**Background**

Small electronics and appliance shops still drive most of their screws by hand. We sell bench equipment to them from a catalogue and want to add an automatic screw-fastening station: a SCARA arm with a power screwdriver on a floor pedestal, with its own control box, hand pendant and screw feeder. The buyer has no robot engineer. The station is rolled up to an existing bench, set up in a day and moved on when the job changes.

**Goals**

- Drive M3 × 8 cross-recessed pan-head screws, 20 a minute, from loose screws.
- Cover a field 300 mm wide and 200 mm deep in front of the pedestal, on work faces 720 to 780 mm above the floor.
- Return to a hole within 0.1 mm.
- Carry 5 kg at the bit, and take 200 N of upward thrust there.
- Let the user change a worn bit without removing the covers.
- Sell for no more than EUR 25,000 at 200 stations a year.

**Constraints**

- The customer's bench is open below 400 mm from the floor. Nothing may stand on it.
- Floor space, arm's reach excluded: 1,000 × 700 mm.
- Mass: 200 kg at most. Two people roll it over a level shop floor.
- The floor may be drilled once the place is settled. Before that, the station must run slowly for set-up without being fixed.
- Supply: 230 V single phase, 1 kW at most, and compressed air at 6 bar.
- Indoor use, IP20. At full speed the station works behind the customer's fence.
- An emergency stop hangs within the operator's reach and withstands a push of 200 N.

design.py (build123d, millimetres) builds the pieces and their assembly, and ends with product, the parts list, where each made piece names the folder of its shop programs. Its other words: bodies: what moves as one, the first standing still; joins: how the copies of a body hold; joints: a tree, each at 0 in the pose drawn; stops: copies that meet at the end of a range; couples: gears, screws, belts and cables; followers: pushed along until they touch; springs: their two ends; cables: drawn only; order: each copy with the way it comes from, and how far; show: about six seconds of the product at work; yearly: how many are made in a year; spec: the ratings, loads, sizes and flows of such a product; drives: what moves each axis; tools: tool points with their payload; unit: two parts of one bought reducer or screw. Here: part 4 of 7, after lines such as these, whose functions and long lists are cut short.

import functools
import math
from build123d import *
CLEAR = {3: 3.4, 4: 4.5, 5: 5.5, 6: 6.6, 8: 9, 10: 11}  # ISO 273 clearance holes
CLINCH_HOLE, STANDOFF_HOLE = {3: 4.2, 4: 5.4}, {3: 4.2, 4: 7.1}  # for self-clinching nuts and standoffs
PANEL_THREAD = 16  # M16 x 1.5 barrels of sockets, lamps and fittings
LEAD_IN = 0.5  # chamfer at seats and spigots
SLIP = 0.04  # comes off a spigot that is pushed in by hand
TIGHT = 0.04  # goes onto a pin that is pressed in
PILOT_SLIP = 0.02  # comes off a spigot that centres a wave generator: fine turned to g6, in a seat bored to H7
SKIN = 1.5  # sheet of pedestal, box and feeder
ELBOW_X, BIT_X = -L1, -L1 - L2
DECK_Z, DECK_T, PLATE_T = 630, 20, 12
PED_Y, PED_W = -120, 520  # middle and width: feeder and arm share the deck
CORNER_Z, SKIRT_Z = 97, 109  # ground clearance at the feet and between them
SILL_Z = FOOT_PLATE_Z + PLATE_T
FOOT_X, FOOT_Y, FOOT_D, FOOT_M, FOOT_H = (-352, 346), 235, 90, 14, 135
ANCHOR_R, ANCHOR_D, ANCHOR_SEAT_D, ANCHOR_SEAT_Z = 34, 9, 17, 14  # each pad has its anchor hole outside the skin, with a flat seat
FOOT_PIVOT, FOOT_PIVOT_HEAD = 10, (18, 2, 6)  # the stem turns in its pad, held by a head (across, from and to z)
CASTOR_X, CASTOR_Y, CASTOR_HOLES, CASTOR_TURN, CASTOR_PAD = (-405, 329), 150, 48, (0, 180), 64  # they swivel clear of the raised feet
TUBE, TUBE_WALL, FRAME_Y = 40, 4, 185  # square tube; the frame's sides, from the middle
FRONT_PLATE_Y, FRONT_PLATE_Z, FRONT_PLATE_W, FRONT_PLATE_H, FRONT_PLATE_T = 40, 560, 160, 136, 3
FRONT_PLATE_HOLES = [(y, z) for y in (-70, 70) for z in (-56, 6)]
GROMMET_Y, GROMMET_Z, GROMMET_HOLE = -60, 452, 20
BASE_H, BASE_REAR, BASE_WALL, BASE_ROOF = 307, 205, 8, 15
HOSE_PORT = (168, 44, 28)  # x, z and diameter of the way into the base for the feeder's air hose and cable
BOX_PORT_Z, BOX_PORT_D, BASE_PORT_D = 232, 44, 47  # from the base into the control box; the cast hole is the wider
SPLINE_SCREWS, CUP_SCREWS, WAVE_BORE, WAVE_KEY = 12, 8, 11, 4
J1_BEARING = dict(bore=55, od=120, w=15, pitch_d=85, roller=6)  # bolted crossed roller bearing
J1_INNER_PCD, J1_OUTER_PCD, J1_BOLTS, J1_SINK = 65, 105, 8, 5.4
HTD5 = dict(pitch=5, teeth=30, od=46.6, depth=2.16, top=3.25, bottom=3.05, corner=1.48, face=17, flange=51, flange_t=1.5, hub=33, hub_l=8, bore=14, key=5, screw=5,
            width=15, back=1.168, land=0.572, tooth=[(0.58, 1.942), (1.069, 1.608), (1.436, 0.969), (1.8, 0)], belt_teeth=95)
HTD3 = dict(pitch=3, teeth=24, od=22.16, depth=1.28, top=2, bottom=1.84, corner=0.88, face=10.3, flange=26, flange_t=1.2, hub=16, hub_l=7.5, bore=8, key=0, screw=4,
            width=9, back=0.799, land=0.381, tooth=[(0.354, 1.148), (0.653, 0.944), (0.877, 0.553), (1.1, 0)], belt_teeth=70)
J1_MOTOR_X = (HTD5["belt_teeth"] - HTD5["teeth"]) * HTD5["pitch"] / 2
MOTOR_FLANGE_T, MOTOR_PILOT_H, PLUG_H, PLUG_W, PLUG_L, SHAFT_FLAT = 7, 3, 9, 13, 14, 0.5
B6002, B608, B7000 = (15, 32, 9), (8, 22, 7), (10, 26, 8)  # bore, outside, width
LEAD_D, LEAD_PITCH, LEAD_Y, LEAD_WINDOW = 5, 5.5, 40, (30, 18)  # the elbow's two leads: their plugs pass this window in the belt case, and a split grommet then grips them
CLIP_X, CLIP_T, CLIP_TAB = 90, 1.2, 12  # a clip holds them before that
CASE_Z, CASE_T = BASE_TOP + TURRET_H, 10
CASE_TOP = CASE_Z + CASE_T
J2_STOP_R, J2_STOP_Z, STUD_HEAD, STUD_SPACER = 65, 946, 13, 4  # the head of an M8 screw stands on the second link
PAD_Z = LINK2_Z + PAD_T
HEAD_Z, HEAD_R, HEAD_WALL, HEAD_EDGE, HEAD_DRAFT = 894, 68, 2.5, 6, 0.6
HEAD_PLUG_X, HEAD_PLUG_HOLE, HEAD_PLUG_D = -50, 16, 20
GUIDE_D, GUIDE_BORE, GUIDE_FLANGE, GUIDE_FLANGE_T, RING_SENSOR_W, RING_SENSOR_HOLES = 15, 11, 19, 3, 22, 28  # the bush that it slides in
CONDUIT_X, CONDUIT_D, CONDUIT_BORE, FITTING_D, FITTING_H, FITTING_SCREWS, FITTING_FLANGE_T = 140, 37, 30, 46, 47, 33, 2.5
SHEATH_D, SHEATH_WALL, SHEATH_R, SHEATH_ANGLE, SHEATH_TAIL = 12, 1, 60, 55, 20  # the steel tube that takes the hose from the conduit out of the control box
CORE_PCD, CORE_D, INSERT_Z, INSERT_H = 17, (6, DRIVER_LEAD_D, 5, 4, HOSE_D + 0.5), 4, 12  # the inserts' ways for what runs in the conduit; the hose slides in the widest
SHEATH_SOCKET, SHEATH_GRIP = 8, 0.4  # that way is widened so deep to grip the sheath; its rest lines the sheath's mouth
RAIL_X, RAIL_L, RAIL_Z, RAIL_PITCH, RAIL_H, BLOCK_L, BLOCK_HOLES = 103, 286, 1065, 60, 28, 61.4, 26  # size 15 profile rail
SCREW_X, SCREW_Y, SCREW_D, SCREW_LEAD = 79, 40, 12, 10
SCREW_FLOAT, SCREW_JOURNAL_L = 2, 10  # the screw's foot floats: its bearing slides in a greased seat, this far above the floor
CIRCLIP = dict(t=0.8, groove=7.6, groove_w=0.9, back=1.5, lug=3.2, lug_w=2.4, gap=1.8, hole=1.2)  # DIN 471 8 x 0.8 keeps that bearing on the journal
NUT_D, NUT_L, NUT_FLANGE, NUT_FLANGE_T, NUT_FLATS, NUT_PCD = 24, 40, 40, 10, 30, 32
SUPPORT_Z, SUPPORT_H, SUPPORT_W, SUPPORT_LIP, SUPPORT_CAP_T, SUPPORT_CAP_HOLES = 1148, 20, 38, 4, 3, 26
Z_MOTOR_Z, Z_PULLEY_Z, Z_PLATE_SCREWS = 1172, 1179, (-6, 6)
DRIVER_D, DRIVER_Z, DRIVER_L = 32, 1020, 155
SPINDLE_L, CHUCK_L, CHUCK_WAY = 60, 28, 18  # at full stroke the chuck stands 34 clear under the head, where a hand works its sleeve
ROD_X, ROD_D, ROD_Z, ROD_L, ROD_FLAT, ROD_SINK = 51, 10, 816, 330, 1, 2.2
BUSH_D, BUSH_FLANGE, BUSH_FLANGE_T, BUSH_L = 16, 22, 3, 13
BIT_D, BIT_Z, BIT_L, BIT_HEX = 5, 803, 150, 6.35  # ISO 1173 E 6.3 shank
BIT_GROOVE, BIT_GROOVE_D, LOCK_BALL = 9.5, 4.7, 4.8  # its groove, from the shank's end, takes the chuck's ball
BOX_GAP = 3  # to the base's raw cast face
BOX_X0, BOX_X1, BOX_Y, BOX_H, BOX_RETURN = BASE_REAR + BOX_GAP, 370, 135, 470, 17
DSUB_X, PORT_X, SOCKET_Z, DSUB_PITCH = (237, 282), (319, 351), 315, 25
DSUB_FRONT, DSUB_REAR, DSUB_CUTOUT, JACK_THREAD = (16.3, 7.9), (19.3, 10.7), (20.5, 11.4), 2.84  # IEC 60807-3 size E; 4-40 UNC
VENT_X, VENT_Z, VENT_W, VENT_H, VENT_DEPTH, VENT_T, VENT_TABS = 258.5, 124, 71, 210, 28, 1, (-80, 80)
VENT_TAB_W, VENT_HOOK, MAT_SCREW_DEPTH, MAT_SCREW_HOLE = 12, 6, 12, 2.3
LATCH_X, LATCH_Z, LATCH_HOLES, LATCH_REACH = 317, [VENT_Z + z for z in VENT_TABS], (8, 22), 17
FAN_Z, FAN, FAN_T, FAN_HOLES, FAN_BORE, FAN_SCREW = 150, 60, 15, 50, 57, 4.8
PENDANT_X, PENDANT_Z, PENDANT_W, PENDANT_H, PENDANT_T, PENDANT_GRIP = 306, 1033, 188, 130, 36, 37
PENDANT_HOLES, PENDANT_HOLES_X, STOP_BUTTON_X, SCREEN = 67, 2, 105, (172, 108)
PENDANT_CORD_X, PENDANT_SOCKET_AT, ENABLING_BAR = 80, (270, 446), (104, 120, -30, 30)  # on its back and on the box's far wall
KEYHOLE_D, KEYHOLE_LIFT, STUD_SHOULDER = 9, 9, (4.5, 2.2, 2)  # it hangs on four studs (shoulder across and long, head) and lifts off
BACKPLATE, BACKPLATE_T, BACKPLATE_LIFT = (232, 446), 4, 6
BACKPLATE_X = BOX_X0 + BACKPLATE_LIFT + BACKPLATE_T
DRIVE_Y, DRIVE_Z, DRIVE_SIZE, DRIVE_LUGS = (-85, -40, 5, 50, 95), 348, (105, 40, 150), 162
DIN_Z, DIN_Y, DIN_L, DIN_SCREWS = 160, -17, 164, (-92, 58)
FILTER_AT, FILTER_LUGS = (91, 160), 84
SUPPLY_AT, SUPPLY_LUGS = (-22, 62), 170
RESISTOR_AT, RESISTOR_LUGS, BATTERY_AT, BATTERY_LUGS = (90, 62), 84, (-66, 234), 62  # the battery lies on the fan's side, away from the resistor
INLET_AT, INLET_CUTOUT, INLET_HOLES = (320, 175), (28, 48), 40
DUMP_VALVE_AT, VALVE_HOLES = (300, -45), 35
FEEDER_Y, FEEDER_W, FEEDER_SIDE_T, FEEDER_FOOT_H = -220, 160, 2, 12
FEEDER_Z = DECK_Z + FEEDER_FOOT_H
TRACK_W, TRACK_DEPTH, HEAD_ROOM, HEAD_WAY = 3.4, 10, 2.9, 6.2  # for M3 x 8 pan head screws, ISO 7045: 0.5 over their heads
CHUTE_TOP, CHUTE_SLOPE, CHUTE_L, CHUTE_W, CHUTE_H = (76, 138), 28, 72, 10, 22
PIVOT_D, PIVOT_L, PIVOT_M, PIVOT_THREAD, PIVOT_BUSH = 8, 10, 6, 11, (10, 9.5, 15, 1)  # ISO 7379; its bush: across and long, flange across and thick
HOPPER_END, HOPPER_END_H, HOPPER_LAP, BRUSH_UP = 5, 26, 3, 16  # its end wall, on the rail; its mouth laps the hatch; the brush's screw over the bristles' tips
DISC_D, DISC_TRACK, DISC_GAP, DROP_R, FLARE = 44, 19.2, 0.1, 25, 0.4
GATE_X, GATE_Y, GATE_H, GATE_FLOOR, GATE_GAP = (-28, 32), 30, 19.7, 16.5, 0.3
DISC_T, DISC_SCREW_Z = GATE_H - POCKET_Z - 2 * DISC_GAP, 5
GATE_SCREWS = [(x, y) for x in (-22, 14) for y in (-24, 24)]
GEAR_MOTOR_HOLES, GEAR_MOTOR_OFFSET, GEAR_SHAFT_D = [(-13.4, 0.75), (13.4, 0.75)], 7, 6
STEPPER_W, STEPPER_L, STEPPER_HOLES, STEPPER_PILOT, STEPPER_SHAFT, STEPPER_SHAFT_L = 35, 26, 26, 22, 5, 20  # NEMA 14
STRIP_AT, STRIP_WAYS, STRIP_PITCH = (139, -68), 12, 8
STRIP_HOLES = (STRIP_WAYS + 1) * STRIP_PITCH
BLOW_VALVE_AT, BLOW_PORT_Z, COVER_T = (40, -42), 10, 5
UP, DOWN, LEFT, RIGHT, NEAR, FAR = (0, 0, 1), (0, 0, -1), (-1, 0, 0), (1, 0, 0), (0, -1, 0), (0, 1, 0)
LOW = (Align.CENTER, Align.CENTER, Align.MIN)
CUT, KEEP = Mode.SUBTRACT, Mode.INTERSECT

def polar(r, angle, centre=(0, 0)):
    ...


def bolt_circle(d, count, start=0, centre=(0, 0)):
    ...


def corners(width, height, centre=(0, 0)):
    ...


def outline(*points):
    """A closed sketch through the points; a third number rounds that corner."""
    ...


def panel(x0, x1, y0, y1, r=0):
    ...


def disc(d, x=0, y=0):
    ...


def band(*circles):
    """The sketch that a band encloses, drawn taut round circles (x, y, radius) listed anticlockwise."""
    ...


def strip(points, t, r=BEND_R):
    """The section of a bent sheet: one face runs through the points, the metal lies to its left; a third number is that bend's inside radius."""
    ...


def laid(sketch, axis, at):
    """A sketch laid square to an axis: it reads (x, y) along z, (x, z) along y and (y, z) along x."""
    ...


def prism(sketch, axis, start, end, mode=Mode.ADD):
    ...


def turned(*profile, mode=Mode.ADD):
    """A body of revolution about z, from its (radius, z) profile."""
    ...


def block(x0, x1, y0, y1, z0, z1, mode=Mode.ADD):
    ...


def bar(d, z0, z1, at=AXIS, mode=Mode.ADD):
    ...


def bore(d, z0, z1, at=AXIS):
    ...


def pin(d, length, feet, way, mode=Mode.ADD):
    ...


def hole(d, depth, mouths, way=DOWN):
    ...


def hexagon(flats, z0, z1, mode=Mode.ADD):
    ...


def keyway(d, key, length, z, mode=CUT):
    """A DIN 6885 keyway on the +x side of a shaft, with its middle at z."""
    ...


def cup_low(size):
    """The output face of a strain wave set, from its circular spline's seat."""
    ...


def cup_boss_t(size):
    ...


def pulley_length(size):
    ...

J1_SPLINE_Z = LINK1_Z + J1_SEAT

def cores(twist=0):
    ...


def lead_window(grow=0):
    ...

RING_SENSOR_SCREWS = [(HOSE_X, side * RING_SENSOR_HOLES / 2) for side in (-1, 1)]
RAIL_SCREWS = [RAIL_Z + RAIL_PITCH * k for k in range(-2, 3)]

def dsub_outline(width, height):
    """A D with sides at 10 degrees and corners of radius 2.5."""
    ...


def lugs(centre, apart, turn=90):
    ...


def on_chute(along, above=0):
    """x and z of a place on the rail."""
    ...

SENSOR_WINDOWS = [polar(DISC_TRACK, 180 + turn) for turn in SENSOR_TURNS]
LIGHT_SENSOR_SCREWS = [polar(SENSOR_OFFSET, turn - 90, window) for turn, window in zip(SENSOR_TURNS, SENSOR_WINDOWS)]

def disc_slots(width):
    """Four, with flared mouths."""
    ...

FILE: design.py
def make_separating_disc():
    """One screw hangs by its head in each slot, while the rim holds the others back. It stops every eighth of a turn: to load and drop, then with its rim across the outlet to blow."""
    with BuildPart() as wheel:
        bar(DISC_D, 0, DISC_T)
        prism(disc_slots(TRACK_W), "z", 0, DISC_T, CUT)
        prism(disc_slots(HEAD_WAY), "z", TRACK_DEPTH - 2 * DISC_GAP, DISC_T, CUT)
        bore(STEPPER_SHAFT, 0, DISC_T)
        hole(CLEAR[3], DISC_D / 2 - 10, [(-DISC_D / 2, 0, DISC_SCREW_Z)], RIGHT)
        hole(3, DISC_D / 2, [(-DISC_D / 2, 0, DISC_SCREW_Z)], RIGHT)
    return wheel.part


def make_escapement_cover():
    """Holds the heads down, as the retaining plate does."""
    with BuildPart() as cover:
        prism(panel(*GATE_X, -GATE_Y, GATE_Y, 3), "z", 0, COVER_T)
        bore(CLEAR[4], 0, COVER_T, GATE_SCREWS)
        bore(8, 0, COVER_T)
        bore(4, 0, COVER_T, SENSOR_WINDOWS)
        bore(3, 0, COVER_T, LIGHT_SENSOR_SCREWS)
    return cover.part


# ================================================================ Standard parts
CAP_HEAD, CAP_KEY = {3: 5.5, 4: 7, 5: 8.5, 6: 10, 8: 13, 10: 16}, {3: 2.5, 4: 3, 5: 4, 6: 5, 8: 6, 10: 8}  # ISO 4762
BUTTON_HEAD, BUTTON_KEY = {3: 5.7, 4: 7.6, 5: 9.5, 6: 10.5, 8: 14}, {3: 2, 4: 2.5, 5: 3, 6: 4, 8: 5}  # ISO 7380; the keys also of ISO 10642
NUTS = {"ISO4032 M3": (5.5, 2.4), "ISO4032 M4": (7, 3.2), "ISO4032 M6": (10, 5.2), "ISO4035 M8": (13, 4), "bearing nut with locking screw M10x1": (16, 8), "ISO4035 M14": (21, 7),
        "lock nut M16x1.5": (22, 5)}  # flats, height
WASHERS = {"ISO7089 M3": (3.2, 7, 0.5), "ISO7089 M4": (4.3, 9, 0.8), "ISO7089 M5": (5.3, 10, 1), "ISO7089 M6": (6.4, 12, 1.6), "ISO7089 M14": (15, 28, 2.5), "spacer washer M8": (8.4, 14, STUD_SPACER),
           "large washer M4": (4.3, 15, 1), "large washer M6": (6.4, 18, 2.5), "toothed lock washer M6": (6.4, 11, 0.7), "wedge lock washer M10": (10.7, 21, 2.5)}  # bore, outside, thickness
CLINCH_BODY, POST_FLATS, POST_STUD = {3: (6.3, 1.5), 4: (7.9, 2)}, {3: 5.5, 4: 7}, 6


def shank(m, length, top=0):
    """The profile of a screw's shank, from under its head to its tip."""
    return (m / 2, top), (m / 2, 0.12 * m - length), (0.38 * m, -length), (0, -length)


@functools.cache
def make_standard(name):
    """A screw, nut, washer, pin or ring by its name; +z points away from the work."""
    kind, size = name.rsplit(" ", 1)
    m, length = [*map(float, size.lstrip("M").split("x")), 0][:2]
    with BuildPart() as part:
        if kind == "ISO4762":
            r = CAP_HEAD[m] / 2
            turned(*shank(m, length), (0, m), (r - m / 12, m), (r, 0.9 * m), (r, 0))
            hexagon(CAP_KEY[m], 0.45 * m, m, CUT)
        elif kind == "ISO7380":
            r = BUTTON_HEAD[m] / 2
            turned(*shank(m, length), (0, 0.55 * m), (0.5 * m, 0.55 * m), (0.8 * r, 0.38 * m), (r, 0.1 * m), (r, 0))
            hexagon(BUTTON_KEY[m], 0.2 * m, m, CUT)
        elif kind == "ISO10642":
            turned(*shank(m, length, -0.62 * m), (0, 0), (1.12 * m, 0))
            hexagon(BUTTON_KEY[m], -0.45 * m, 0, CUT)
        elif kind == "ISO4026":
            turned(*shank(m, length), (0, 0))
            hexagon(m / 2, -0.45 * m, 0, CUT)
        elif kind == "TAPPING":
            turned(*shank(m, length), (0, 0.83 * m), (0.55 * m, 0.83 * m), (0.95 * m, 0.38 * m), (0.95 * m, 0))
            block(-m / 2, m / 2, -0.4, 0.4, m / 3, m, CUT)
            block(-0.4, 0.4, -m / 2, m / 2, m / 3, m, CUT)
        elif kind == "shoulder screw":
            turned(*shank(m, length), (0, sum(STUD_SHOULDER[1:])), (KEYHOLE_D / 2 - 0.5, sum(STUD_SHOULDER[1:])), (KEYHOLE_D / 2 - 0.5, STUD_SHOULDER[1]), (STUD_SHOULDER[0] / 2, STUD_SHOULDER[1]), (STUD_SHOULDER[0] / 2, 0))
            hexagon(BUTTON_KEY[m], STUD_SHOULDER[1], 2 * m, CUT)
        elif kind == "ISO7379":
            turned(*shank(PIVOT_M, PIVOT_THREAD), (0, length + 5.5), (6.5, length + 5.5), (6.5, length), (m / 2 - 0.02, length), (m / 2 - 0.02, 0))
            hexagon(m / 2, length + 2, length + 5.5, CUT)
        elif name in NUTS:
            hexagon(NUTS[name][0], 0, NUTS[name][1])
            bore(m, 0, NUTS[name][1])
        elif name in WASHERS:
            inner, outer, t = WASHERS[name]
            bar(outer, 0, t)
            bore(inner, 0, t)
        elif kind == "ISO2338":
            turned((0, 0), (0.45 * m, 0), (m / 2, 0.15 * m), (m / 2, length - 0.15 * m), (0.45 * m, length), (0, length))
        elif kind == "CLINCH":
            (d, h), neck = CLINCH_BODY[m], CLINCH_HOLE[m] / 2
            turned((m / 2, -0.9), (neck, -0.9), (neck, 0), (d / 2, 0), (d / 2, h), (m / 2, h))
        elif kind == "STANDOFF":
            bar(STANDOFF_HOLE[m], 0, length)
            bore(m, 0, length)
        elif kind in ("hexagon post", "jack post"):
            hexagon(POST_FLATS[m], 0, length)
            bar(m, -POST_STUD, 0)
            bore(m if kind == "hexagon post" else JACK_THREAD, length - min(8, length - 1), length)
        elif kind == "ORING":
            Torus((m + length) / 2, length / 2)
    return part.part


def make_key(key, length):
    """DIN 6885 A, standing along z; its bottom lies on x = 0."""
    with BuildPart() as part:
        keyway(1.2 * key, key, length, 0, Mode.ADD)
    return part.part


def inner_ring_d(size):
    return size[0] + 0.32 * (size[1] - size[0])


def make_ball_inner_ring(size):
    with BuildPart() as ring:
        bar(inner_ring_d(size), 0, size[2])
        bore(size[0], 0, size[2])
    return ring.part


def make_ball_outer_ring(size):
    """With the balls and seals, which stand back from both sides."""
    inner, r, w = inner_ring_d(size) / 2 + 0.05, size[1] / 2, size[2]
    lip = r - 0.14 * (size[1] - size[0])
    with BuildPart() as ring:
        turned((inner, 0.3), (lip, 0.3), (lip, 0), (r, 0), (r, w), (lip, w), (lip, w - 0.3), (inner, w - 0.3))
    return ring.part


def make_lip_seal(size):
    """DIN 3760 A; the air side lies on z = 0."""
    r, h, w = size[0] / 2, (size[1] - size[0]) / 2, size[2]
    case = [(0.93, 0), (1, 0.1), (1, 0.9), (0.93, 1), (0.76, 1), (0.72, 0.95), (0.72, 0.28)]
    lip = [(0.3, 0.28), (0.25, 0.42), (0.4, 0.6), (0.4, 0.76), (0.3, 0.95), (0.23, 0.95), (0, 0.72), (0.2, 0.28), (0.22, 0)]
    with BuildPart() as seal:
        turned(*[(r + a * h, b * w) for a, b in case], *[(r + a * w, b * w) for a, b in lip])
    return seal.part


def make_bush():
    """Sintered, with its flange on z = 0."""
    with BuildPart() as bush:
        turned((ROD_D / 2 + 0.02, -BUSH_L), (BUSH_D / 2, -BUSH_L), (BUSH_D / 2, 0), (BUSH_FLANGE / 2, 0), (BUSH_FLANGE / 2, BUSH_FLANGE_T), (ROD_D / 2 + 0.02, BUSH_FLANGE_T))
    return bush.part


def make_buffer(d, height, m):
    with BuildPart() as buffer:
        turned(*shank(m, 1.5 * m), (0, height), (d / 2, height, 1), (d / 2, 0))
    return buffer.part


# ================================================================ Bought drive parts
def roller_track(size, side):
    p, h, c, gap = size["pitch_d"] / 2, size["roller"] * 0.707, size["w"] / 2, 0.25 * side
    if side > 0:
        return (p + gap, size["w"]), (p + gap, c + h), (p + gap + h, c), (p + gap, c - h), (p + gap, 0)
    return (p + gap, size["w"]), (p + gap, c + h), (p, c + h), (p + h, c), (p, c - h), (p + gap, c - h), (p + gap, 0)


def make_roller_outer_ring(size):
    with BuildPart() as ring:
        turned(*roller_track(size, 1), (size["od"] / 2, 0), (size["od"] / 2, size["w"]))
        if size is J1_BEARING:
            bore(CLEAR[5], 0, size["w"], bolt_circle(J1_OUTER_PCD, J1_BOLTS, 22.5))
            bore(9.5, 0, J1_SINK, bolt_circle(J1_OUTER_PCD, J1_BOLTS, 22.5))
    return ring.part


def make_roller_inner_ring(size):
    with BuildPart() as ring:
        turned(*roller_track(size, -1), (size["bore"] / 2, 0), (size["bore"] / 2, size["w"]))
        if size is J1_BEARING:
            bore(5, 0, size["w"], bolt_circle(J1_INNER_PCD, J1_BOLTS))
    return ring.part


def make_circular_spline(size):
    """The fine teeth of a strain wave set are drawn as smooth faces. All three parts have their origin in this ring's seat."""
    with BuildPart() as ring:
        bar(size["od"], 0, size["w"])
        bore(1.002 * size["pitch_d"], 0, size["w"])
        bore(CLEAR[size["m"]], 0, size["w"], bolt_circle(size["pcd"], SPLINE_SCREWS))
    return ring.part


def make_flexspline(size):
    r, t, low, b, w, inner = 0.4965 * size["pitch_d"], 0.012 * size["pitch_d"], cup_low(size), size["boss"] / 2, size["w"], size["bore"] / 2
    top = low + cup_boss_t(size)
    with BuildPart() as cup:
        turned((inner, low), (b, low), (b, low + t / 2), (r - 4 * t, low + t / 2), (r - t / 2, low + 4 * t), (r - t / 2, -t), (r, 0), (r, w),
               (r - 1.5 * t, w), (r - 1.5 * t, low + 4.5 * t), (r - 4.5 * t, low + 1.5 * t), (b, low + 1.5 * t), (b, top), (inner, top))
        bore(CLEAR[size["boss_m"]], low, top, bolt_circle(size["boss_pcd"], CUP_SCREWS))
    return cup.part


def make_wave_generator(size):
    r, balls, w, hub, top = 0.478 * size["pitch_d"], 0.41 * size["pitch_d"], size["w"] - 0.3, size["hub"] / 2, size["w"] + size["hub_up"]
    with BuildPart() as plug:
        turned((WAVE_BORE / 2, 0), (r, 0), (r, w), (balls + 1.5, w), (balls + 1.5, w - 2), (balls - 1.5, w - 2), (balls - 1.5, w), (hub, w), (hub, top), (WAVE_BORE / 2, top))
        block(0, WAVE_BORE / 2 + 1.8, -WAVE_KEY / 2, WAVE_KEY / 2, 0, top, CUT)
    return plug.part


def servo_length(size):
    return size["body"] + size["brake"] + size["encoder"]


def servo_plugs(size):
    """The power and the encoder plug: the middle of each, and the way its lead leaves. With axial leads, the encoder's sits on the motor's end."""
    x, y, back = (size["square"] + PLUG_H) / 2, size["plug_y"], -servo_length(size)
    if size["axial"]:
        return [((x, y, 23 - size["body"]), DOWN), ((x - 2 * PLUG_H, y, back), DOWN)]
    return [((x, y, z), RIGHT) for z in (23 - size["body"], back + 15)]


def make_servo_stator(size):
    """The flange's face lies on z = 0; the shaft points up."""
    half, back, screws = size["square"] / 2, -servo_length(size), bolt_circle(size["pcd"], 4, 45)
    with BuildPart() as motor:
        block(-half, half, -half, half, back + size["encoder"], 0)
        block(1 - half, half - 1, 1 - half, half - 1, back, 0)
        bar(size["corner"], back, 0, mode=KEEP)
        for x, y in screws:  # room for the screws' heads and key
            prism(band((x, y, size["m"] + 0.4), (2 * x, 2 * y, size["m"] + 0.4)), "z", back, -MOTOR_FLANGE_T, CUT)
        bar(size["pilot"] - PILOT_SLIP, 0, MOTOR_PILOT_H)
        bore(CLEAR[size["m"]], -MOTOR_FLANGE_T, 0, screws)
        bore(size["shaft"] + 4.1, 8 - size["body"], MOTOR_PILOT_H)
        for (x, y, z), _ in servo_plugs(size):
            block(x - PLUG_H / 2 - 1, x + PLUG_H / 2, y - PLUG_W / 2, y + PLUG_W / 2, z - PLUG_L / 2, z + PLUG_L / 2)
    return motor.part


def make_servo_rotor(size):
    r, end = size["shaft"] / 2, size["shaft_l"]
    with BuildPart() as rotor:
        turned((0, 8.05 - size["body"]), (r + 2, 8.05 - size["body"]), (r + 2, MOTOR_PILOT_H), (r, MOTOR_PILOT_H), (r, end - LEAD_IN), (r - LEAD_IN, end), (0, end))
        if size["keyway"]:
            keyway(size["shaft"], *size["keyway"])
            bore(4, end - 10, end)
        else:
            block(r - SHAFT_FLAT, r, -r, r, 6, end, CUT)
    return rotor.part


@functools.cache
def make_pulley(pitch, flanges):
    """The hub's end lies on z = 0; the set screw comes in along -x, onto the key or flat. With one flange, the belt slides on from above."""
    size = {5: HTD5, 3: HTD3}[pitch]
    r, hub, length, t = size["od"] / 2, size["hub_l"], pulley_length(size), size["flange_t"]
    groove = outline((0.3, size["top"] / 2), (-size["depth"], size["bottom"] / 2, size["corner"]), (-size["depth"], -size["bottom"] / 2, size["corner"]), (0.3, -size["top"] / 2))
    with BuildSketch() as teeth:
        Circle(r)
        with PolarLocations(r, size["teeth"]):
            add(groove, mode=CUT)
    with BuildPart() as pulley:
        bar(size["hub"], 0, hub)
        bar(size["flange"], hub, hub + t)
        prism(teeth.sketch, "z", hub + t, length)
        if flanges == 2:
            bar(size["flange"], length - t, length)
        bore(size["bore"], 0, length)
        if size["key"]:
            block(0, size["bore"] / 2 + 0.46 * size["key"], -size["key"] / 2, size["key"] / 2, 0, length, CUT)
        hole(size["screw"], size["hub"] / 2, [(0, 0, hub / 2)], RIGHT)
    return pulley.part


def belt_middle(size):
    return size["hub_l"] + size["flange_t"] + size["face"] / 2


def make_belt(size):
    """Round two like pulleys, the first at the origin and the second along x; its width is centred on z = 0."""
    pitch, r = size["pitch"], size["teeth"] * size["pitch"] / (2 * math.pi)
    run = (size["belt_teeth"] - size["teeth"]) * pitch / 2

    def along(s, h):
        side, s = divmod(s, run + math.pi * r)
        x, y = (s, r + h) if s < run else polar(r + h, 90 - math.degrees((s - run) / r), (run, 0))
        return (run - x, -y) if side else (x, y)

    half = [(u, -size["land"] - depth) for u, depth in size["tooth"]]
    inside = [along((k + 0.5) * pitch + u, h) for k in range(size["belt_teeth"]) for u, h in [(-u, h) for u, h in half[::-1]] + half]
    with BuildPart() as belt:
        prism(band((0, 0, r + size["back"]), (run, 0, r + size["back"])), "z", -size["width"] / 2, size["width"] / 2)
        prism(outline(*inside[::-1]), "z", -size["width"] / 2, size["width"] / 2, CUT)
    return belt.part


RAIL_W, RAIL_SINK, BLOCK_W, BLOCK_GAP, BLOCK_THREAD = 15, 5.3, 34, 4.3, 5


def rail_section(play):
    """Its seat lies on x = 0 and it stands toward -x."""
    w, waist, h = RAIL_W / 2 + play, RAIL_W / 2 - 2 + play, RAIL_W
    half = [(play, w), (-0.45 * h, w), (-0.58 * h, waist), (-0.68 * h, waist), (-0.8 * h, w), (-0.95 * h - play, w), (-h - play, w - 0.05 * h)]
    return outline(*half, *[(x, -y) for x, y in half[::-1]])


def make_rail():
    mouths = [(-RAIL_W, 0, z - RAIL_Z) for z in RAIL_SCREWS]
    with BuildPart() as rail:
        prism(rail_section(0), "z", -RAIL_L / 2, RAIL_L / 2)
        hole(7.5, RAIL_SINK, mouths, RIGHT)
        hole(CLEAR[4], RAIL_W, mouths, RIGHT)
    return rail.part


BLOCK_TAPS = [(-RAIL_H, y, z) for y, z in corners(BLOCK_HOLES, BLOCK_HOLES)]


def make_rail_block():
    with BuildPart() as runner:
        block(-RAIL_H, -BLOCK_GAP, -BLOCK_W / 2, BLOCK_W / 2, -19.7, 19.7)
        block(1.2 - RAIL_H, -BLOCK_GAP, 0.5 - BLOCK_W / 2, BLOCK_W / 2 - 0.5, -BLOCK_L / 2, BLOCK_L / 2)
        prism(rail_section(0.05), "z", -BLOCK_L / 2, BLOCK_L / 2, CUT)
        hole(4, BLOCK_THREAD, BLOCK_TAPS, RIGHT)
    return runner.part


SCREW_SHOULDER, SCREW_NUT, SCREW_END = SUPPORT_Z + SUPPORT_LIP - PAD_Z, SUPPORT_Z + SUPPORT_H - PAD_Z, Z_PULLEY_Z - PAD_Z


def make_ball_screw():
    """Origin in its lower shoulder; the ball thread is drawn at its major diameter."""
    low, r, fixed, end = B608[0] / 2, SCREW_D / 2, B7000[0] / 2, SCREW_END + 20
    tip, groove, upper, lower = -SCREW_JOURNAL_L, CIRCLIP["groove"] / 2, -B608[2], -B608[2] - CIRCLIP["groove_w"]
    with BuildPart() as screw:
        turned((0, tip), (low - LEAD_IN, tip), (low, tip + LEAD_IN), (low, lower), (groove, lower), (groove, upper), (low, upper), (low, 0), (r, 0), (r, SCREW_SHOULDER),
               (fixed, SCREW_SHOULDER), (fixed, SCREW_END - 2), (low, SCREW_END - 2), (low, end), (0, end))
        block(low - SHAFT_FLAT, low, -low, low, SCREW_END, end, CUT)
    return screw.part


def make_circlip():
    """DIN 471, sprung into its groove; it lies on z = 0, with its gap toward -y."""
    inner, back, lug, gap = CIRCLIP["groove"] / 2, CIRCLIP["back"], CIRCLIP["lug"], CIRCLIP["gap"]
    across = (gap + CIRCLIP["lug_w"]) / 2
    down = math.sqrt((inner + lug - CIRCLIP["hole"]) ** 2 - across**2)
    with BuildPart() as ring:
        with BuildSketch() as flat:
            with Locations((0, 0.2 * back)):
                Circle(inner + 0.8 * back)  # it thins toward its lugs
            with Locations((-across, -0.6 * inner), (across, -0.6 * inner)):
                Rectangle(CIRCLIP["lug_w"], inner + lug, align=(Align.CENTER, Align.MAX))
            Circle(inner + lug, mode=KEEP)
            Circle(inner, mode=CUT)
            Rectangle(gap, inner + 2 * lug, align=(Align.CENTER, Align.MAX), mode=CUT)
            fillet(flat.vertices(), 0.15 * back)
            with Locations((-across, -down), (across, -down)):
                Circle(CIRCLIP["hole"] / 2, mode=CUT)  # for the pliers
        extrude(amount=CIRCLIP["t"])
    return ring.part


def make_ball_nut():
    """Origin in the face that its flange seats on."""
    with BuildPart() as nut:
        bar(NUT_FLANGE, 0, NUT_FLANGE_T)
        block(-NUT_FLANGE, NUT_FLANGE, -NUT_FLATS / 2, NUT_FLATS / 2, 0, NUT_FLANGE_T, KEEP)
        bar(NUT_D - SLIP, NUT_FLANGE_T - NUT_L, 0)
        bore(SCREW_D + 0.1, -NUT_L, NUT_L)
        bore(CLEAR[4], 0, NUT_FLANGE_T, bolt_circle(NUT_PCD, 4, 45))
    return nut.part


def make_driver_body():
    """A servo screwdriver: motor, planetary gear and torque sensor in one tube. Origin in its lower end."""
    r = (DRIVER_D - SLIP) / 2
    with BuildPart() as body:
        turned((6.05, 0), (r - 3, 0), (r, 6), (r, DRIVER_L - 22), (r - 1, DRIVER_L - 21), (r - 1, DRIVER_L, 2), (0, DRIVER_L), (0, 40.05), (6.05, 40.05))
        pin(10, 8, [(r - 2, 0, DRIVER_L - 12)], RIGHT)  # its plug
    return body.part


BIT_TOP = BIT_Z + BIT_L


def make_driver_chuck():
    """The long spindle with its quick-change chuck for ISO 1173 E 6.3 shanks; the sleeve locks a ball in the shank's groove."""
    top, end = BIT_TOP - DRIVER_Z, -SPINDLE_L - CHUCK_L
    with BuildPart() as chuck:
        turned((0, end), (6.5, end), (7.5, end + 1), (7.5, -SPINDLE_L - 8), (6, -SPINDLE_L - 7), (6, 40), (0, 40))
        hexagon(BIT_HEX + SLIP, end, top, CUT)
        with Locations((0, (BIT_GROOVE_D + LOCK_BALL) / 2 + 0.05, top - BIT_GROOVE)):
            Sphere(LOCK_BALL / 2 - 0.05)
    return chuck.part

def make_bit():
    """Cross recess size 1; origin at its point."""
    with BuildPart() as bit:
        turned((0, 0), (0.6, 0), (BIT_D / 2, 3.8), (BIT_D / 2, BIT_L), (0, BIT_L))
        with PolarLocations(2.5 * math.sqrt(2), 4, 45, rotate=False):
            Box(4, 4, 12, mode=CUT)
        hexagon(BIT_HEX, BIT_L - 26, BIT_L)
        with Locations((0, 0, BIT_L - BIT_GROOVE)):
            Torus((BIT_GROOVE_D + LOCK_BALL) / 2, LOCK_BALL / 2, mode=CUT)
    return bit.part


GEARBOX_L, GEAR_MOTOR_L, GEAR_SHAFT_L = 24, 55, 21


def make_gear_motor():
    """The gearbox's front lies on z = 0, the shaft turns about z."""
    middle = [(0, -GEAR_MOTOR_OFFSET)]
    with BuildPart() as motor:
        bar(37, -GEARBOX_L, 0, middle)
        bar(34.5, -GEAR_MOTOR_L, -GEARBOX_L, middle)
        bar(12, 0, 6)
        bore(6.06, -12, 6)
        bore(3, -5, 0, GEAR_MOTOR_HOLES)
    return motor.part


def d_shaft(d, inside, length, flat):
    """Its flat looks toward +y."""
    with BuildPart() as shaft:
        bar(d, -inside, length)
        block(-d, d, d / 2 - SHAFT_FLAT, d, length - flat, length, CUT)
    return shaft.part


def make_gear_motor_shaft():
    return d_shaft(GEAR_SHAFT_D, 11.97, GEAR_SHAFT_L, 12)


def make_stepper_motor():
    """Its front lies on z = 0."""
    half = STEPPER_W / 2
    with BuildPart() as motor:
        prism(panel(-half, half, -half, half, 4), "z", -STEPPER_L, 0)
        bar(STEPPER_PILOT, 0, 2)
        bore(STEPPER_SHAFT + 0.06, -20, 2)
        bore(3, -4.5, 0, corners(STEPPER_HOLES, STEPPER_HOLES))
    return motor.part


def make_stepper_motor_shaft():
    return d_shaft(STEPPER_SHAFT, 19.97, STEPPER_SHAFT_L, 15)


def make_pivot_bush():
    """Its flange's outer face lies on z = 0."""
    d, length, flange, t = PIVOT_BUSH
    with BuildPart() as bush:
        turned((PIVOT_D / 2 + 0.02, 0), (flange / 2, 0), (flange / 2, t), ((d + TIGHT) / 2, t), ((d + TIGHT) / 2, length), (PIVOT_D / 2 + 0.02, length))
    return bush.part


def make_brush():
    """Screws that hang pass under it; those that lie wrongly stay on the blade and sink with it. Its back lies on x = 0, its screw on x."""
    with BuildPart() as brush:
        block(-6, 0, -6, 6, -5, 5)
        block(-6, -3, -CHUTE_W / 2, CHUTE_W / 2, -BRUSH_UP, -5)
        hole(3, 6, [(0, 0, 0)], LEFT)
    return brush.part


# ================================================================ Bought fittings
def make_levelling_foot_pad():
    """Its anchor's hole lies toward +y."""
    head, _, top = FOOT_PIVOT_HEAD
    with BuildPart() as pad:
        turned((0, 0), (FOOT_D / 2, 0, 1), (FOOT_D / 2, 22), (25, 30), (0, 30))
        bore(FOOT_PIVOT + 0.2, 0, 30)
        bore(head + 2, 0, top + 0.1)
        bore(ANCHOR_D, 0, 30, [(0, ANCHOR_R)])
        bore(ANCHOR_SEAT_D, ANCHOR_SEAT_Z, 30, [(0, ANCHOR_R)])
    return pad.part


def make_levelling_foot_stem():
    with BuildPart() as stem:
        bar(*FOOT_PIVOT_HEAD)
        bar(FOOT_PIVOT, FOOT_PIVOT_HEAD[2], 30)
        hexagon(22, 30, 39)
        turned((0, 39), (FOOT_M / 2, 39), (FOOT_M / 2, FOOT_H - 1), (FOOT_M / 2 - 1, FOOT_H), (0, FOOT_H))
    return stem.part


CASTOR_PLATE_T, CASTOR_RACE, WHEEL_D, WHEEL_W, WHEEL_AT = 2, (54, 9), 48, 22, (-11, 0, -46)


def make_castor_plate():
    """Its top lies on z = 0."""
    d, h = CASTOR_RACE
    with BuildPart() as plate:
        prism(panel(-30, 30, -30, 30, 5), "z", -CASTOR_PLATE_T, 0)
        bore(6.2, -CASTOR_PLATE_T, 0, corners(CASTOR_HOLES, CASTOR_HOLES))
        turned((0, -CASTOR_PLATE_T), (d / 2, -CASTOR_PLATE_T), (d / 2, -h, 2), (5, -h), (5, -h - 5.1), (8, -h - 5.1), (8, -h - 7), (0, -h - 7))
    return plate.part


def make_castor_fork():
    (x, _, z), top, inner, r = WHEEL_AT, -CASTOR_RACE[1] - 0.05, WHEEL_W / 2 + 2.5, CASTOR_RACE[0] / 2
    with BuildPart() as fork:
        for side in (-1, 1):
            prism(outline((r - 5, top), (5 - r, top), (x - 14, z - 14, 12), (x + 14, z - 14, 12), (x + 22, top - 15, 10), (r - 5, top - 6)), "y", side * inner, side * (inner + 2))
        bar(2 * r, top - 5, top)
        bore(10.1, top - 5, top)
        pin(6, 2 * inner + 8, [(x, -inner - 4, z)], FAR)
    return fork.part


def make_castor_wheel():
    """Turns about z."""
    r, w = WHEEL_D / 2, WHEEL_W / 2
    with BuildPart() as wheel:
        turned((3.05, -w - 2.4), (7, -w - 2.4), (7, 2 - w), (r - 6, 2 - w), (r - 6, -w), (r, -w, 3), (r, w, 3), (r - 6, w), (r - 6, w - 2), (7, w - 2), (7, w + 2.4), (3.05, w + 2.4))
    return wheel.part


def open_grommet(d, apart, t):
    """For a hole or slot of width d in a sheet that lies from z = 0 to t."""
    plan = lambda grow: band((-apart / 2, 0, d / 2 + grow), (apart / 2, 0, d / 2 + grow)) if apart else disc(d + 2 * grow)
    with BuildPart() as ring:
        prism(plan(0), "z", 0, t)
        for z in (-1.5, t):
            prism(plan(2), "z", z, z + 1.5)
        prism(plan(-2), "z", -1.5, t + 1.5, CUT)
    return ring.part


def make_feeder_grommet():
    """Split, with a way each for the air hose and the cable."""
    r = HOSE_PORT[2] / 2 - 1
    with BuildPart() as grommet:
        add(open_grommet(HOSE_PORT[2], 12, FEEDER_SIDE_T))
        prism(band((-6, 0, r), (6, 0, r)), "z", 0, FEEDER_SIDE_T)
        bore(6, 0, FEEDER_SIDE_T, [(-3, 0), (10, 0)])
    return grommet.part


def make_lead_grommet():
    """Split between its two ways, so that it closes round leads that have their plugs on. Origin in the belt case's underside."""
    with BuildPart() as grommet:
        prism(lead_window(), "z", 0, CASE_T)
        for z in (-1.5, CASE_T):
            prism(lead_window(2), "z", z, z + 1.5)
        bore(LEAD_D, -1.5, CASE_T + 1.5, bolt_circle(LEAD_PITCH, 2, 90))
    return grommet.part


def make_head_plug():
    """Its head lies on z = 0; four fingers catch under the shell's wall."""
    r, catch = HEAD_PLUG_HOLE / 2 - 0.05, -HEAD_WALL - 0.2
    with BuildPart() as plug:
        turned((0, 1.5), (HEAD_PLUG_D / 2, 1.5, 1), (HEAD_PLUG_D / 2, 0), (r, 0), (r, catch), (r + 0.45, catch - 0.5), (r - 0.5, -9), (r - 1.1, -9), (r - 1.1, 0), (0, 0))
        with Locations((0, 0, -9)):
            with PolarLocations(r, 4, 45):
                Box(4, 4, 8.2, align=LOW, mode=CUT)
    return plug.part


def make_port_sleeve():
    """Lines the way from the box into the base, and the screw hose's through the deck; its flange lies on z = 0."""
    r, length = BOX_PORT_D / 2, BACKPLATE_LIFT + BACKPLATE_T + BOX_GAP + BASE_WALL
    with BuildPart() as sleeve:
        turned((r - 2, -length), (r - 1, -length), (r, 2 - length), (r, 0), (r + 2, 0), (r + 2, 1.5), (r - 2, 1.5, 1))
    return sleeve.part


def make_conduit_insert():
    """Grips the cables in a conduit fitting, and shuts it."""
    with BuildPart() as insert:
        bar(CONDUIT_BORE, 0, INSERT_H)
        for d, place in zip(CORE_D, cores()):
            bore(d, 0, INSERT_H, [place])
        bore(SHEATH_D - SHEATH_GRIP, INSERT_H - SHEATH_SOCKET, INSERT_H, cores()[-1:])
    return insert.part


def make_cable_clip(d):
    """Origin under the loop, whose axis runs along x."""
    r = d / 2 + CLIP_T
    with BuildPart() as clip:
        prism(disc(2 * r, 0, r), "x", -5, 5)
        prism(panel(-5, 5, -CLIP_TAB - 5, 0), "z", 0, 2 * CLIP_T)
        hole(d, 10, [(-5, 0, r)], RIGHT)
        bore(CLEAR[4], 0, 2 * CLIP_T, [(0, -CLIP_TAB)])
    return clip.part


def make_grommet():
    """Closed; its outer flange lies on z = 0."""
    r = GROMMET_HOLE / 2
    with BuildPart() as grommet:
        turned((0, 1), (r - 3, 1), (r - 2, 2.5), (r + 3, 2.5, 1.5), (r + 3, 0), (r, 0), (r, -SKIN), (r + 0.6, -SKIN), (r - 1, -SKIN - 3), (r - 3, -SKIN - 3), (r - 3, 0), (0, 0))
    return grommet.part


def make_conduit_fitting():
    """Flanged, with a swivel and two catches for the conduit."""
    r = FITTING_D / 2
    with BuildPart() as fitting:
        turned((0, 0), (r - 1, 0), (r - 1, 12), (r - 2, 12), (r - 2, 13.5), (r - 0.5, 13.5), (r - 0.5, 30), (r, 31), (r, FITTING_H), (0, FITTING_H))
        prism(band((-FITTING_SCREWS, 0, 7), (0, -1, r - 3), (FITTING_SCREWS, 0, 7), (0, 1, r - 3)), "z", 0, FITTING_FLANGE_T)
        for side, z in ((-1, 32), (1, 21)):
            prism(outline((side * 11, -r), (side * 11, 5.5 - r), (side * (r - 5.5), -11), (side * r, -11)), "z", z, z + 8, CUT)
        bore(CONDUIT_BORE, 0, FITTING_H)
        bore(CONDUIT_D + 0.4, 20, FITTING_H)
        bore(CLEAR[4], 0, FITTING_FLANGE_T, [(side * FITTING_SCREWS, 0) for side in (-1, 1)])
    return fitting.part


BARREL_L = 12


def panel_part(*profile):
    """Something round on an M16 x 1.5 barrel; the panel's face is z = 0."""
    with BuildPart() as part:
        turned((0, -BARREL_L), (PANEL_THREAD / 2, -BARREL_L), (PANEL_THREAD / 2, 0), *profile)
    return part.part


def make_beacon():
    return panel_part((22, 0), (22, 35, 19), (0, 35))


def make_feeder_lamp():
    return panel_part((11, 0), (11, 2), (9, 2), (9, 8, 5), (0, 8))


def make_feeder_button():
    return panel_part((9, 0), (8, 1.5), (6, 1.5), (6, 1), (0, 1))


def make_feeder_switch():
    return panel_part((9, 0), (9, 1.5), (5, 1.5), (5, 7, 1), (0, 7))


def make_lid_grip():
    """A knob that stands on z = 0."""
    with BuildPart() as grip:
        turned((0, 0), (6, 0), (6, 6), (10, 9), (10, 15, 3), (0, 15))
        bore(4, 0, 8)
    return grip.part


def make_regulator():
    with BuildPart() as regulator:
        add(panel_part((14, 0), (14, 4), (12.5, 4), (12.5, 34, 2), (0, 34)))
        bar(15, -45, -BARREL_L)
    return regulator.part


def make_panel_socket():
    with BuildPart() as socket:
        add(panel_part((7, 0), (7, 8), (5.5, 8), (5.5, -2), (0, -2)))
        hexagon(20, 0, 3)
        bore(11, -2, 8)
        bar(1.2, -2, 4, bolt_circle(6, 4, 45))
    return socket.part


AIR_BORE, ELBOW_UP = 5, 20


def make_air_bulkhead():
    with BuildPart() as bulkhead:
        add(panel_part((13, 0), (13, 6, 1), (0, 6)))
        bore(AIR_BORE, -BARREL_L, 6)
        bore(10, -2, 6)
    return bulkhead.part


def make_air_elbow():
    """Push-in, for 8 mm hose from -y."""
    with BuildPart() as elbow:
        turned((0, -1), (5, -1), (5, 6), (8.5, 6), (8.5, ELBOW_UP + 9, 3), (0, ELBOW_UP + 9))
        pin(12, 12, [(0, 0, ELBOW_UP)], NEAR)
        pin(17, 12, [(0, -12, ELBOW_UP)], NEAR)
        pin(13, 3, [(0, -24, ELBOW_UP)], NEAR)
        bore(AIR_BORE + 1, -1, ELBOW_UP + AIR_BORE)
        hole(AIR_BORE, 27, [(0, 0, ELBOW_UP)], NEAR)
        hole(8, 16, [(0, -27, ELBOW_UP)], FAR)
    return elbow.part


def make_push_in_fitting():
    """M5, for 6 mm hose."""
    with BuildPart() as fitting:
        bar(5, -4, 0)
        hexagon(10, 0, 14)
        bore(2.5, -4, 4)
        bore(6, 4, 14)
    return fitting.part


def make_dsub_socket():
    """DE-9, IEC 60807-3; its flange lies on z = 0."""
    with BuildPart() as socket:
        prism(panel(-15.4, 15.4, -6.25, 6.25, 1), "z", 0, 1)
        prism(dsub_outline(*DSUB_FRONT), "z", 1, 7)
        prism(dsub_outline(*DSUB_REAR), "z", -8, 0)
        bore(CLEAR[3], 0, 1, [(side * DSUB_PITCH / 2, 0) for side in (-1, 1)])
        bore(1.1, 3, 7, [(2.77 * k, 1.42) for k in range(-2, 3)] + [(2.77 * (k + 0.5), -1.42) for k in range(-2, 2)])
    return socket.part


def make_mains_inlet():
    """IEC 60320 C14 with switch and fuse; its flange lies on z = 0."""
    w, h = INLET_CUTOUT[0] / 2 - 0.3, INLET_CUTOUT[1] / 2 - 0.3
    with BuildPart() as inlet:
        prism(panel(-25, 25, -29, 29, 4), "z", 0, 3)
        prism(panel(-w, w, -h, h, 2), "z", -24, 0)
        prism(outline((-12.2, -21), (12.2, -21), (12.2, -9), (7, -4.5), (-7, -4.5), (-12.2, -9)), "z", -14, 3, CUT)
        block(-9, 9, 9, 21, 3, 6)
        bore(CLEAR[3], 0, 3, [(side * INLET_HOLES / 2, 0) for side in (-1, 1)])
    return inlet.part


LATCH_BASE_T, BAIL_UP = 2.5, 4.6


def make_latch_base():
    """Its back lies on z = 0, the lever's pivot over x = 0, the catch toward -x."""
    with BuildPart() as base:
        prism(panel(-3.5, 27, -4.85, 4.85, 2), "z", 0, LATCH_BASE_T)
        block(-3.5, 3.5, -4.85, 4.85, 0, 9.5)
        bore(3, 0, LATCH_BASE_T, [(x, 0) for x in LATCH_HOLES])
    return base.part


def make_latch_lever():
    """Shut, with its bail."""
    bar_x = -LATCH_REACH - 1
    with BuildPart() as lever:
        prism(outline((-4.8, 1.6, 3), (6, 1.6, 3), (23, 9), (27, 10), (33, 12), (33, 13), (27, 11), (-4.8, 11, 4)), "y", -6.5, 6.5)
        block(-5, 34, -4.85, 4.85, 0, 10, CUT)
        block(-5, 4, -4.85, 4.85, 0, 11, CUT)
        with BuildLine() as wire:
            FilletPolyline((5, -6, BAIL_UP), (5, -8.5, BAIL_UP), (bar_x, -8.5, BAIL_UP), (bar_x, 8.5, BAIL_UP), (5, 8.5, BAIL_UP), (5, 6, BAIL_UP), radius=1.5)
        sweep(laid(disc(2, 5, BAIL_UP), "y", -6), wire.wire())
    return lever.part


def make_corner_catch():
    """With the latch's origin; its leg lies on the vent cover's side."""
    leg = VENT_X + VENT_W / 2 - LATCH_X
    with BuildPart() as catch:
        prism(strip([(leg, 20), (leg, 0.2), (1 - LATCH_REACH, 0.2), (1 - LATCH_REACH, BAIL_UP + 2), (-LATCH_REACH - 1.5, BAIL_UP + 2)], 1, 0.5), "y", -5, 5)
        block(leg, leg + 1, -9, 9, 7, 20)
    return catch.part


def make_filter_mat():
    with BuildPart() as mat:
        block(1.2 - VENT_W / 2, VENT_W / 2 - 1.2, 1.2 - VENT_H / 2, VENT_H / 2 - 1.2, 2.4 - VENT_DEPTH, -2 * VENT_T)
        hole(MAT_SCREW_HOLE, 8, [(0, -VENT_H / 2, -MAT_SCREW_DEPTH)], FAR)
    return mat.part


def make_fan():
    with BuildPart() as fan:
        prism(panel(-FAN / 2, FAN / 2, -FAN / 2, FAN / 2, 4), "z", 0, FAN_T)
        bore(FAN_BORE, 0, FAN_T)
        bore(0.75 * FAN_SCREW, 0, FAN_T, corners(FAN_HOLES, FAN_HOLES))
        bar(26, 1, FAN_T)
        with Locations((0, 0, FAN_T - 3)):
            with PolarLocations(20, 4, 45):
                Box(20, 2.5, 3, align=LOW)
        with Locations((0, 0, 6)):
            with PolarLocations(19.5, 7):
                Box(15, 1, 10, rotation=(35, 0, 0))
    return fan.part


def make_pendant():
    """Its back lies on z = 0; the grip with the two keys is at +x."""
    w, h, grip = PENDANT_W / 2, PENDANT_H / 2, PENDANT_W / 2 + PENDANT_GRIP
    with BuildPart() as pendant:
        prism(outline((-w, -h, 2), (w - 24, -h), (w, -h - 1.5), (grip - 12, -h - 1.5, 4), (grip, -30, 20), (grip, 30, 20), (grip - 12, h + 2, 4), (w, h + 2), (w - 24, h), (-w, h, 2)), "z", 0, PENDANT_T)
        block(w, w + 0.8, -2 * h, 2 * h, PENDANT_T - 1, PENDANT_T, CUT)
        block(-SCREEN[0] / 2, SCREEN[0] / 2, -SCREEN[1] / 2, SCREEN[1] / 2, PENDANT_T - 1.5, PENDANT_T, CUT)
        bore(11, PENDANT_T - 1, PENDANT_T, [(w + 15, side * 42.5) for side in (-1, 1)])
        bore(3, 0, 6, corners(PENDANT_HOLES, PENDANT_HOLES, (PENDANT_HOLES_X, 0)))
        prism(panel(*ENABLING_BAR, 5), "z", -6, 0)
        bar(16, -14, 0, [(PENDANT_CORD_X, 0)])  # the cord's strain relief
    return pendant.part


def make_pendant_screen():
    with BuildPart() as screen:
        block(1 - SCREEN[0] / 2, SCREEN[0] / 2 - 1, 1 - SCREEN[1] / 2, SCREEN[1] / 2 - 1, PENDANT_T - 1.5, PENDANT_T - 0.5)
    return screen.part


def make_stop_button():
    with BuildPart() as button:
        turned((0, 0), (6.5, 0), (6.5, 9), (10.5, 11), (10.5, 14, 1.5), (0, 16))
    return button.part


LUG_T, DIN_H = 2, 7.5


def lugged_box(width, height, depth, apart):
    with BuildPart() as gear:
        prism(panel(-width / 2, width / 2, -height / 2, height / 2, 2), "z", 0, depth)
        prism(panel(-min(width / 2, 12), min(width / 2, 12), -apart / 2 - 5, apart / 2 + 5, 2), "z", 0, LUG_T)
        bore(CLEAR[4], 0, LUG_T, lugs((0, 0), apart))
    return gear.part


DRIVE_PLUGS, DRIVE_PLUG_H = (-52, -17, 18, 53), 8  # motor, supply, encoder, bus


@functools.cache
def make_servo_drive():
    depth, width, height = DRIVE_SIZE
    with BuildPart() as drive:
        add(lugged_box(width, height, depth, DRIVE_LUGS))
        for z in range(8, 60, 8):  # the heat sink's fins
            block(width / 2 - 10, width / 2, -height / 2, height / 2, z, z + 5, CUT)
        for y in DRIVE_PLUGS:
            block(-8, 8, y - 13, y + 13, depth, depth + DRIVE_PLUG_H)
    return drive.part


def make_mains_filter():
    return lugged_box(44, 68, 30, FILTER_LUGS)


def make_brake_resistor():
    return lugged_box(26, 68, 15, RESISTOR_LUGS)


def make_encoder_battery():
    return lugged_box(18, 50, 20, BATTERY_LUGS)


SUPPLY_SIZE = (159, 97, 30)


def make_power_supply():
    w, h, depth = SUPPLY_SIZE
    with BuildPart() as supply:
        block(-w / 2, w / 2, -h / 2, h / 2, 0, depth)
        block(-w / 2, 14 - w / 2, -h / 2, h / 2, depth - 10, depth, CUT)  # its terminals
        prism(panel(-SUPPLY_LUGS / 2 - 5, SUPPLY_LUGS / 2 + 5, -20, 20, 2), "z", 0, LUG_T)
        bore(CLEAR[4], 0, LUG_T, lugs((0, 0), SUPPLY_LUGS, 0))
    return supply.part


def din_section(play):
    """EN 60715 TH 35 x 7.5."""
    return outline((-17.5 - play, DIN_H), (-17.5 - play, DIN_H - 1 - play), (-13.5 - play, DIN_H - 1 - play), (-13.5 - play, 0), (13.5 + play, 0), (13.5 + play, DIN_H - 1 - play),
                   (17.5 + play, DIN_H - 1 - play), (17.5 + play, DIN_H))


def make_din_rail():
    with BuildPart() as rail:
        prism(din_section(0), "x", -DIN_L / 2, DIN_L / 2)
        block(-DIN_L / 2, DIN_L / 2, -12.5, 12.5, 1, DIN_H, CUT)
        bore(CLEAR[4], 0, 1, [(y - DIN_Y, 0) for y in DIN_SCREWS])
    return rail.part


DIN_GEAR = {"breaker": (36, 82, 75), "contactor": (45, 78, 90), "relay": (22.5, 90, 105), "terminals": (30, 56, 48)}  # width, height, depth


def make_din_gear(kind):
    w, h, depth = DIN_GEAR[kind]
    with BuildPart() as gear:
        block(-w / 2, w / 2, -h / 2, h / 2, 3, depth - 18)
        block(-w / 2, w / 2, -22.5, 22.5, depth - 18, depth)
        prism(din_section(0), "x", -w / 2, w / 2, CUT)
    return gear.part


VALVE_H = 18


def make_air_valve():
    """3/2, for 6 mm hose, lying on z = 0; the ports face along y, the coil is at +x."""
    with BuildPart() as valve:
        block(-27, 34, -13.5, 13.5, 0, VALVE_H)
        prism(panel(34, 60, -13, 13, 3), "z", 0.5, 22)
        bore(CLEAR[3], 0, VALVE_H, [(side * VALVE_HOLES / 2, 0) for side in (-1, 1)])
        hole(6, 27, [(0, -13.5, VALVE_H / 2)], FAR)
    return valve.part


SENSOR_H = 9


def make_ring_sensor():
    """Inductive; the screw hose runs through it."""
    with BuildPart() as sensor:
        prism(panel(-RING_SENSOR_W / 2, RING_SENSOR_W / 2, -RING_SENSOR_HOLES / 2 - 4, RING_SENSOR_HOLES / 2 + 4, 2), "z", 0, 2 * SENSOR_H)
        bore(GUIDE_D, 0, 2 * SENSOR_H)
        bore(3, 0, 8, [(0, y) for _, y in RING_SENSOR_SCREWS])
    return sensor.part


def make_block_sensor(length):
    """With its screw's hole on z."""
    with BuildPart() as sensor:
        prism(panel(-5, 5, -5, length - 5, 1), "z", 0, SENSOR_H)
        bore(CLEAR[3], 0, SENSOR_H)
    return sensor.part


STRIP_H = 12


def make_terminal_strip():
    with BuildPart() as terminals:
        block(-STRIP_HOLES / 2 - 6, STRIP_HOLES / 2 + 6, -8, 8, 0, STRIP_H)
        bore(CLEAR[3], 0, STRIP_H, [(side * STRIP_HOLES / 2, 0) for side in (-1, 1)])
        bore(3.6, STRIP_H - 4, STRIP_H, [(STRIP_PITCH * (k + 1) - STRIP_HOLES / 2, y) for k in range(STRIP_WAYS) for y in (-4, 4)])
    return terminals.part


def make_rubber_foot():
    """Hangs below z = 0."""
    with BuildPart() as foot:
        turned((2.75, 0), (14, 0), (11, -FEEDER_FOOT_H), (5.5, -FEEDER_FOOT_H), (5.5, -5), (2.75, -5))
    return foot.part


# ================================================================ Places
def facing(point, way, x_dir=None):
    """Sets a part at a point with its z along a way."""
    return Plane(point, x_dir=x_dir, z_dir=way).location


def back(way):
    return tuple(-v for v in way)


def in_head(points, z=None):
    """Points of the head, from the bit's axis; with z, points of a plan."""
    return [(BIT_X + p[0], p[1], p[2] if z is None else z) for p in points]


def in_feeder(points):
    return [(x, FEEDER_Y + y, FEEDER_Z + z) for x, y, z in points]


def on_wall(points, y):
    """Points (x, height over the deck) on a side of the control box."""
    return [(x, y, DECK_Z + z) for x, z in points]


def across_box(points, x):
    """Points (y, height over the deck) on its front, back or backplate."""
    return [(x, y, DECK_Z + z) for y, z in points]


def on_backplate(y, z):
    return facing((BACKPLATE_X, y, DECK_Z + z), RIGHT, FAR)


def on_near_wall(x, z, out=0):
    return facing((x, -BOX_Y - out, DECK_Z + z), NEAR, RIGHT)


def on_rail(points):
    """Points (along, y, above) from the upper end of the feed rail's top."""
    return in_feeder([(on_chute(u, above)[0], y, on_chute(u, above)[1]) for u, y, above in points])


ELBOW = (ELBOW_X, 0)
NEAR_SKIN_Y, FAR_SKIN_Y = PED_Y - PED_W / 2, PED_Y + PED_W / 2
FRAME_SIDES, FRAME_LEVELS = (PED_Y - FRAME_Y, PED_Y + FRAME_Y), (SILL_Z + TUBE / 2, DECK_Z - DECK_T - TUBE / 2)
FEET = [(x, PED_Y + side * FOOT_Y) for x in FOOT_X for side in (-1, 1)]
CASTORS = [(x, PED_Y + side * CASTOR_Y, turn) for x, turn in zip(CASTOR_X, CASTOR_TURN) for side in (-1, 1)]
FORKS = [Pos(x, y, CORNER_Z) * Rot(Z=turn) for x, y, turn in CASTORS]
WHEELS = [fork * facing(WHEEL_AT, FAR) for fork in FORKS]
FRONT_SCREWS = [(FRONT_PLATE_Y + y, FRONT_PLATE_Z + z) for y, z in FRONT_PLATE_HOLES]
HEAD, FEEDER, BOX = Pos(BIT_X, 0, 0), Pos(0, FEEDER_Y, FEEDER_Z), Pos(0, 0, DECK_Z)
INPUT, J1_MOTOR = Pos(0, 0, J1_SPLINE_Z), Pos(J1_MOTOR_X, 0, CASE_TOP)
J1_STATOR, J1_ROTOR = J1_MOTOR * Rot(Z=-90), J1_MOTOR * Rot(Z=90)
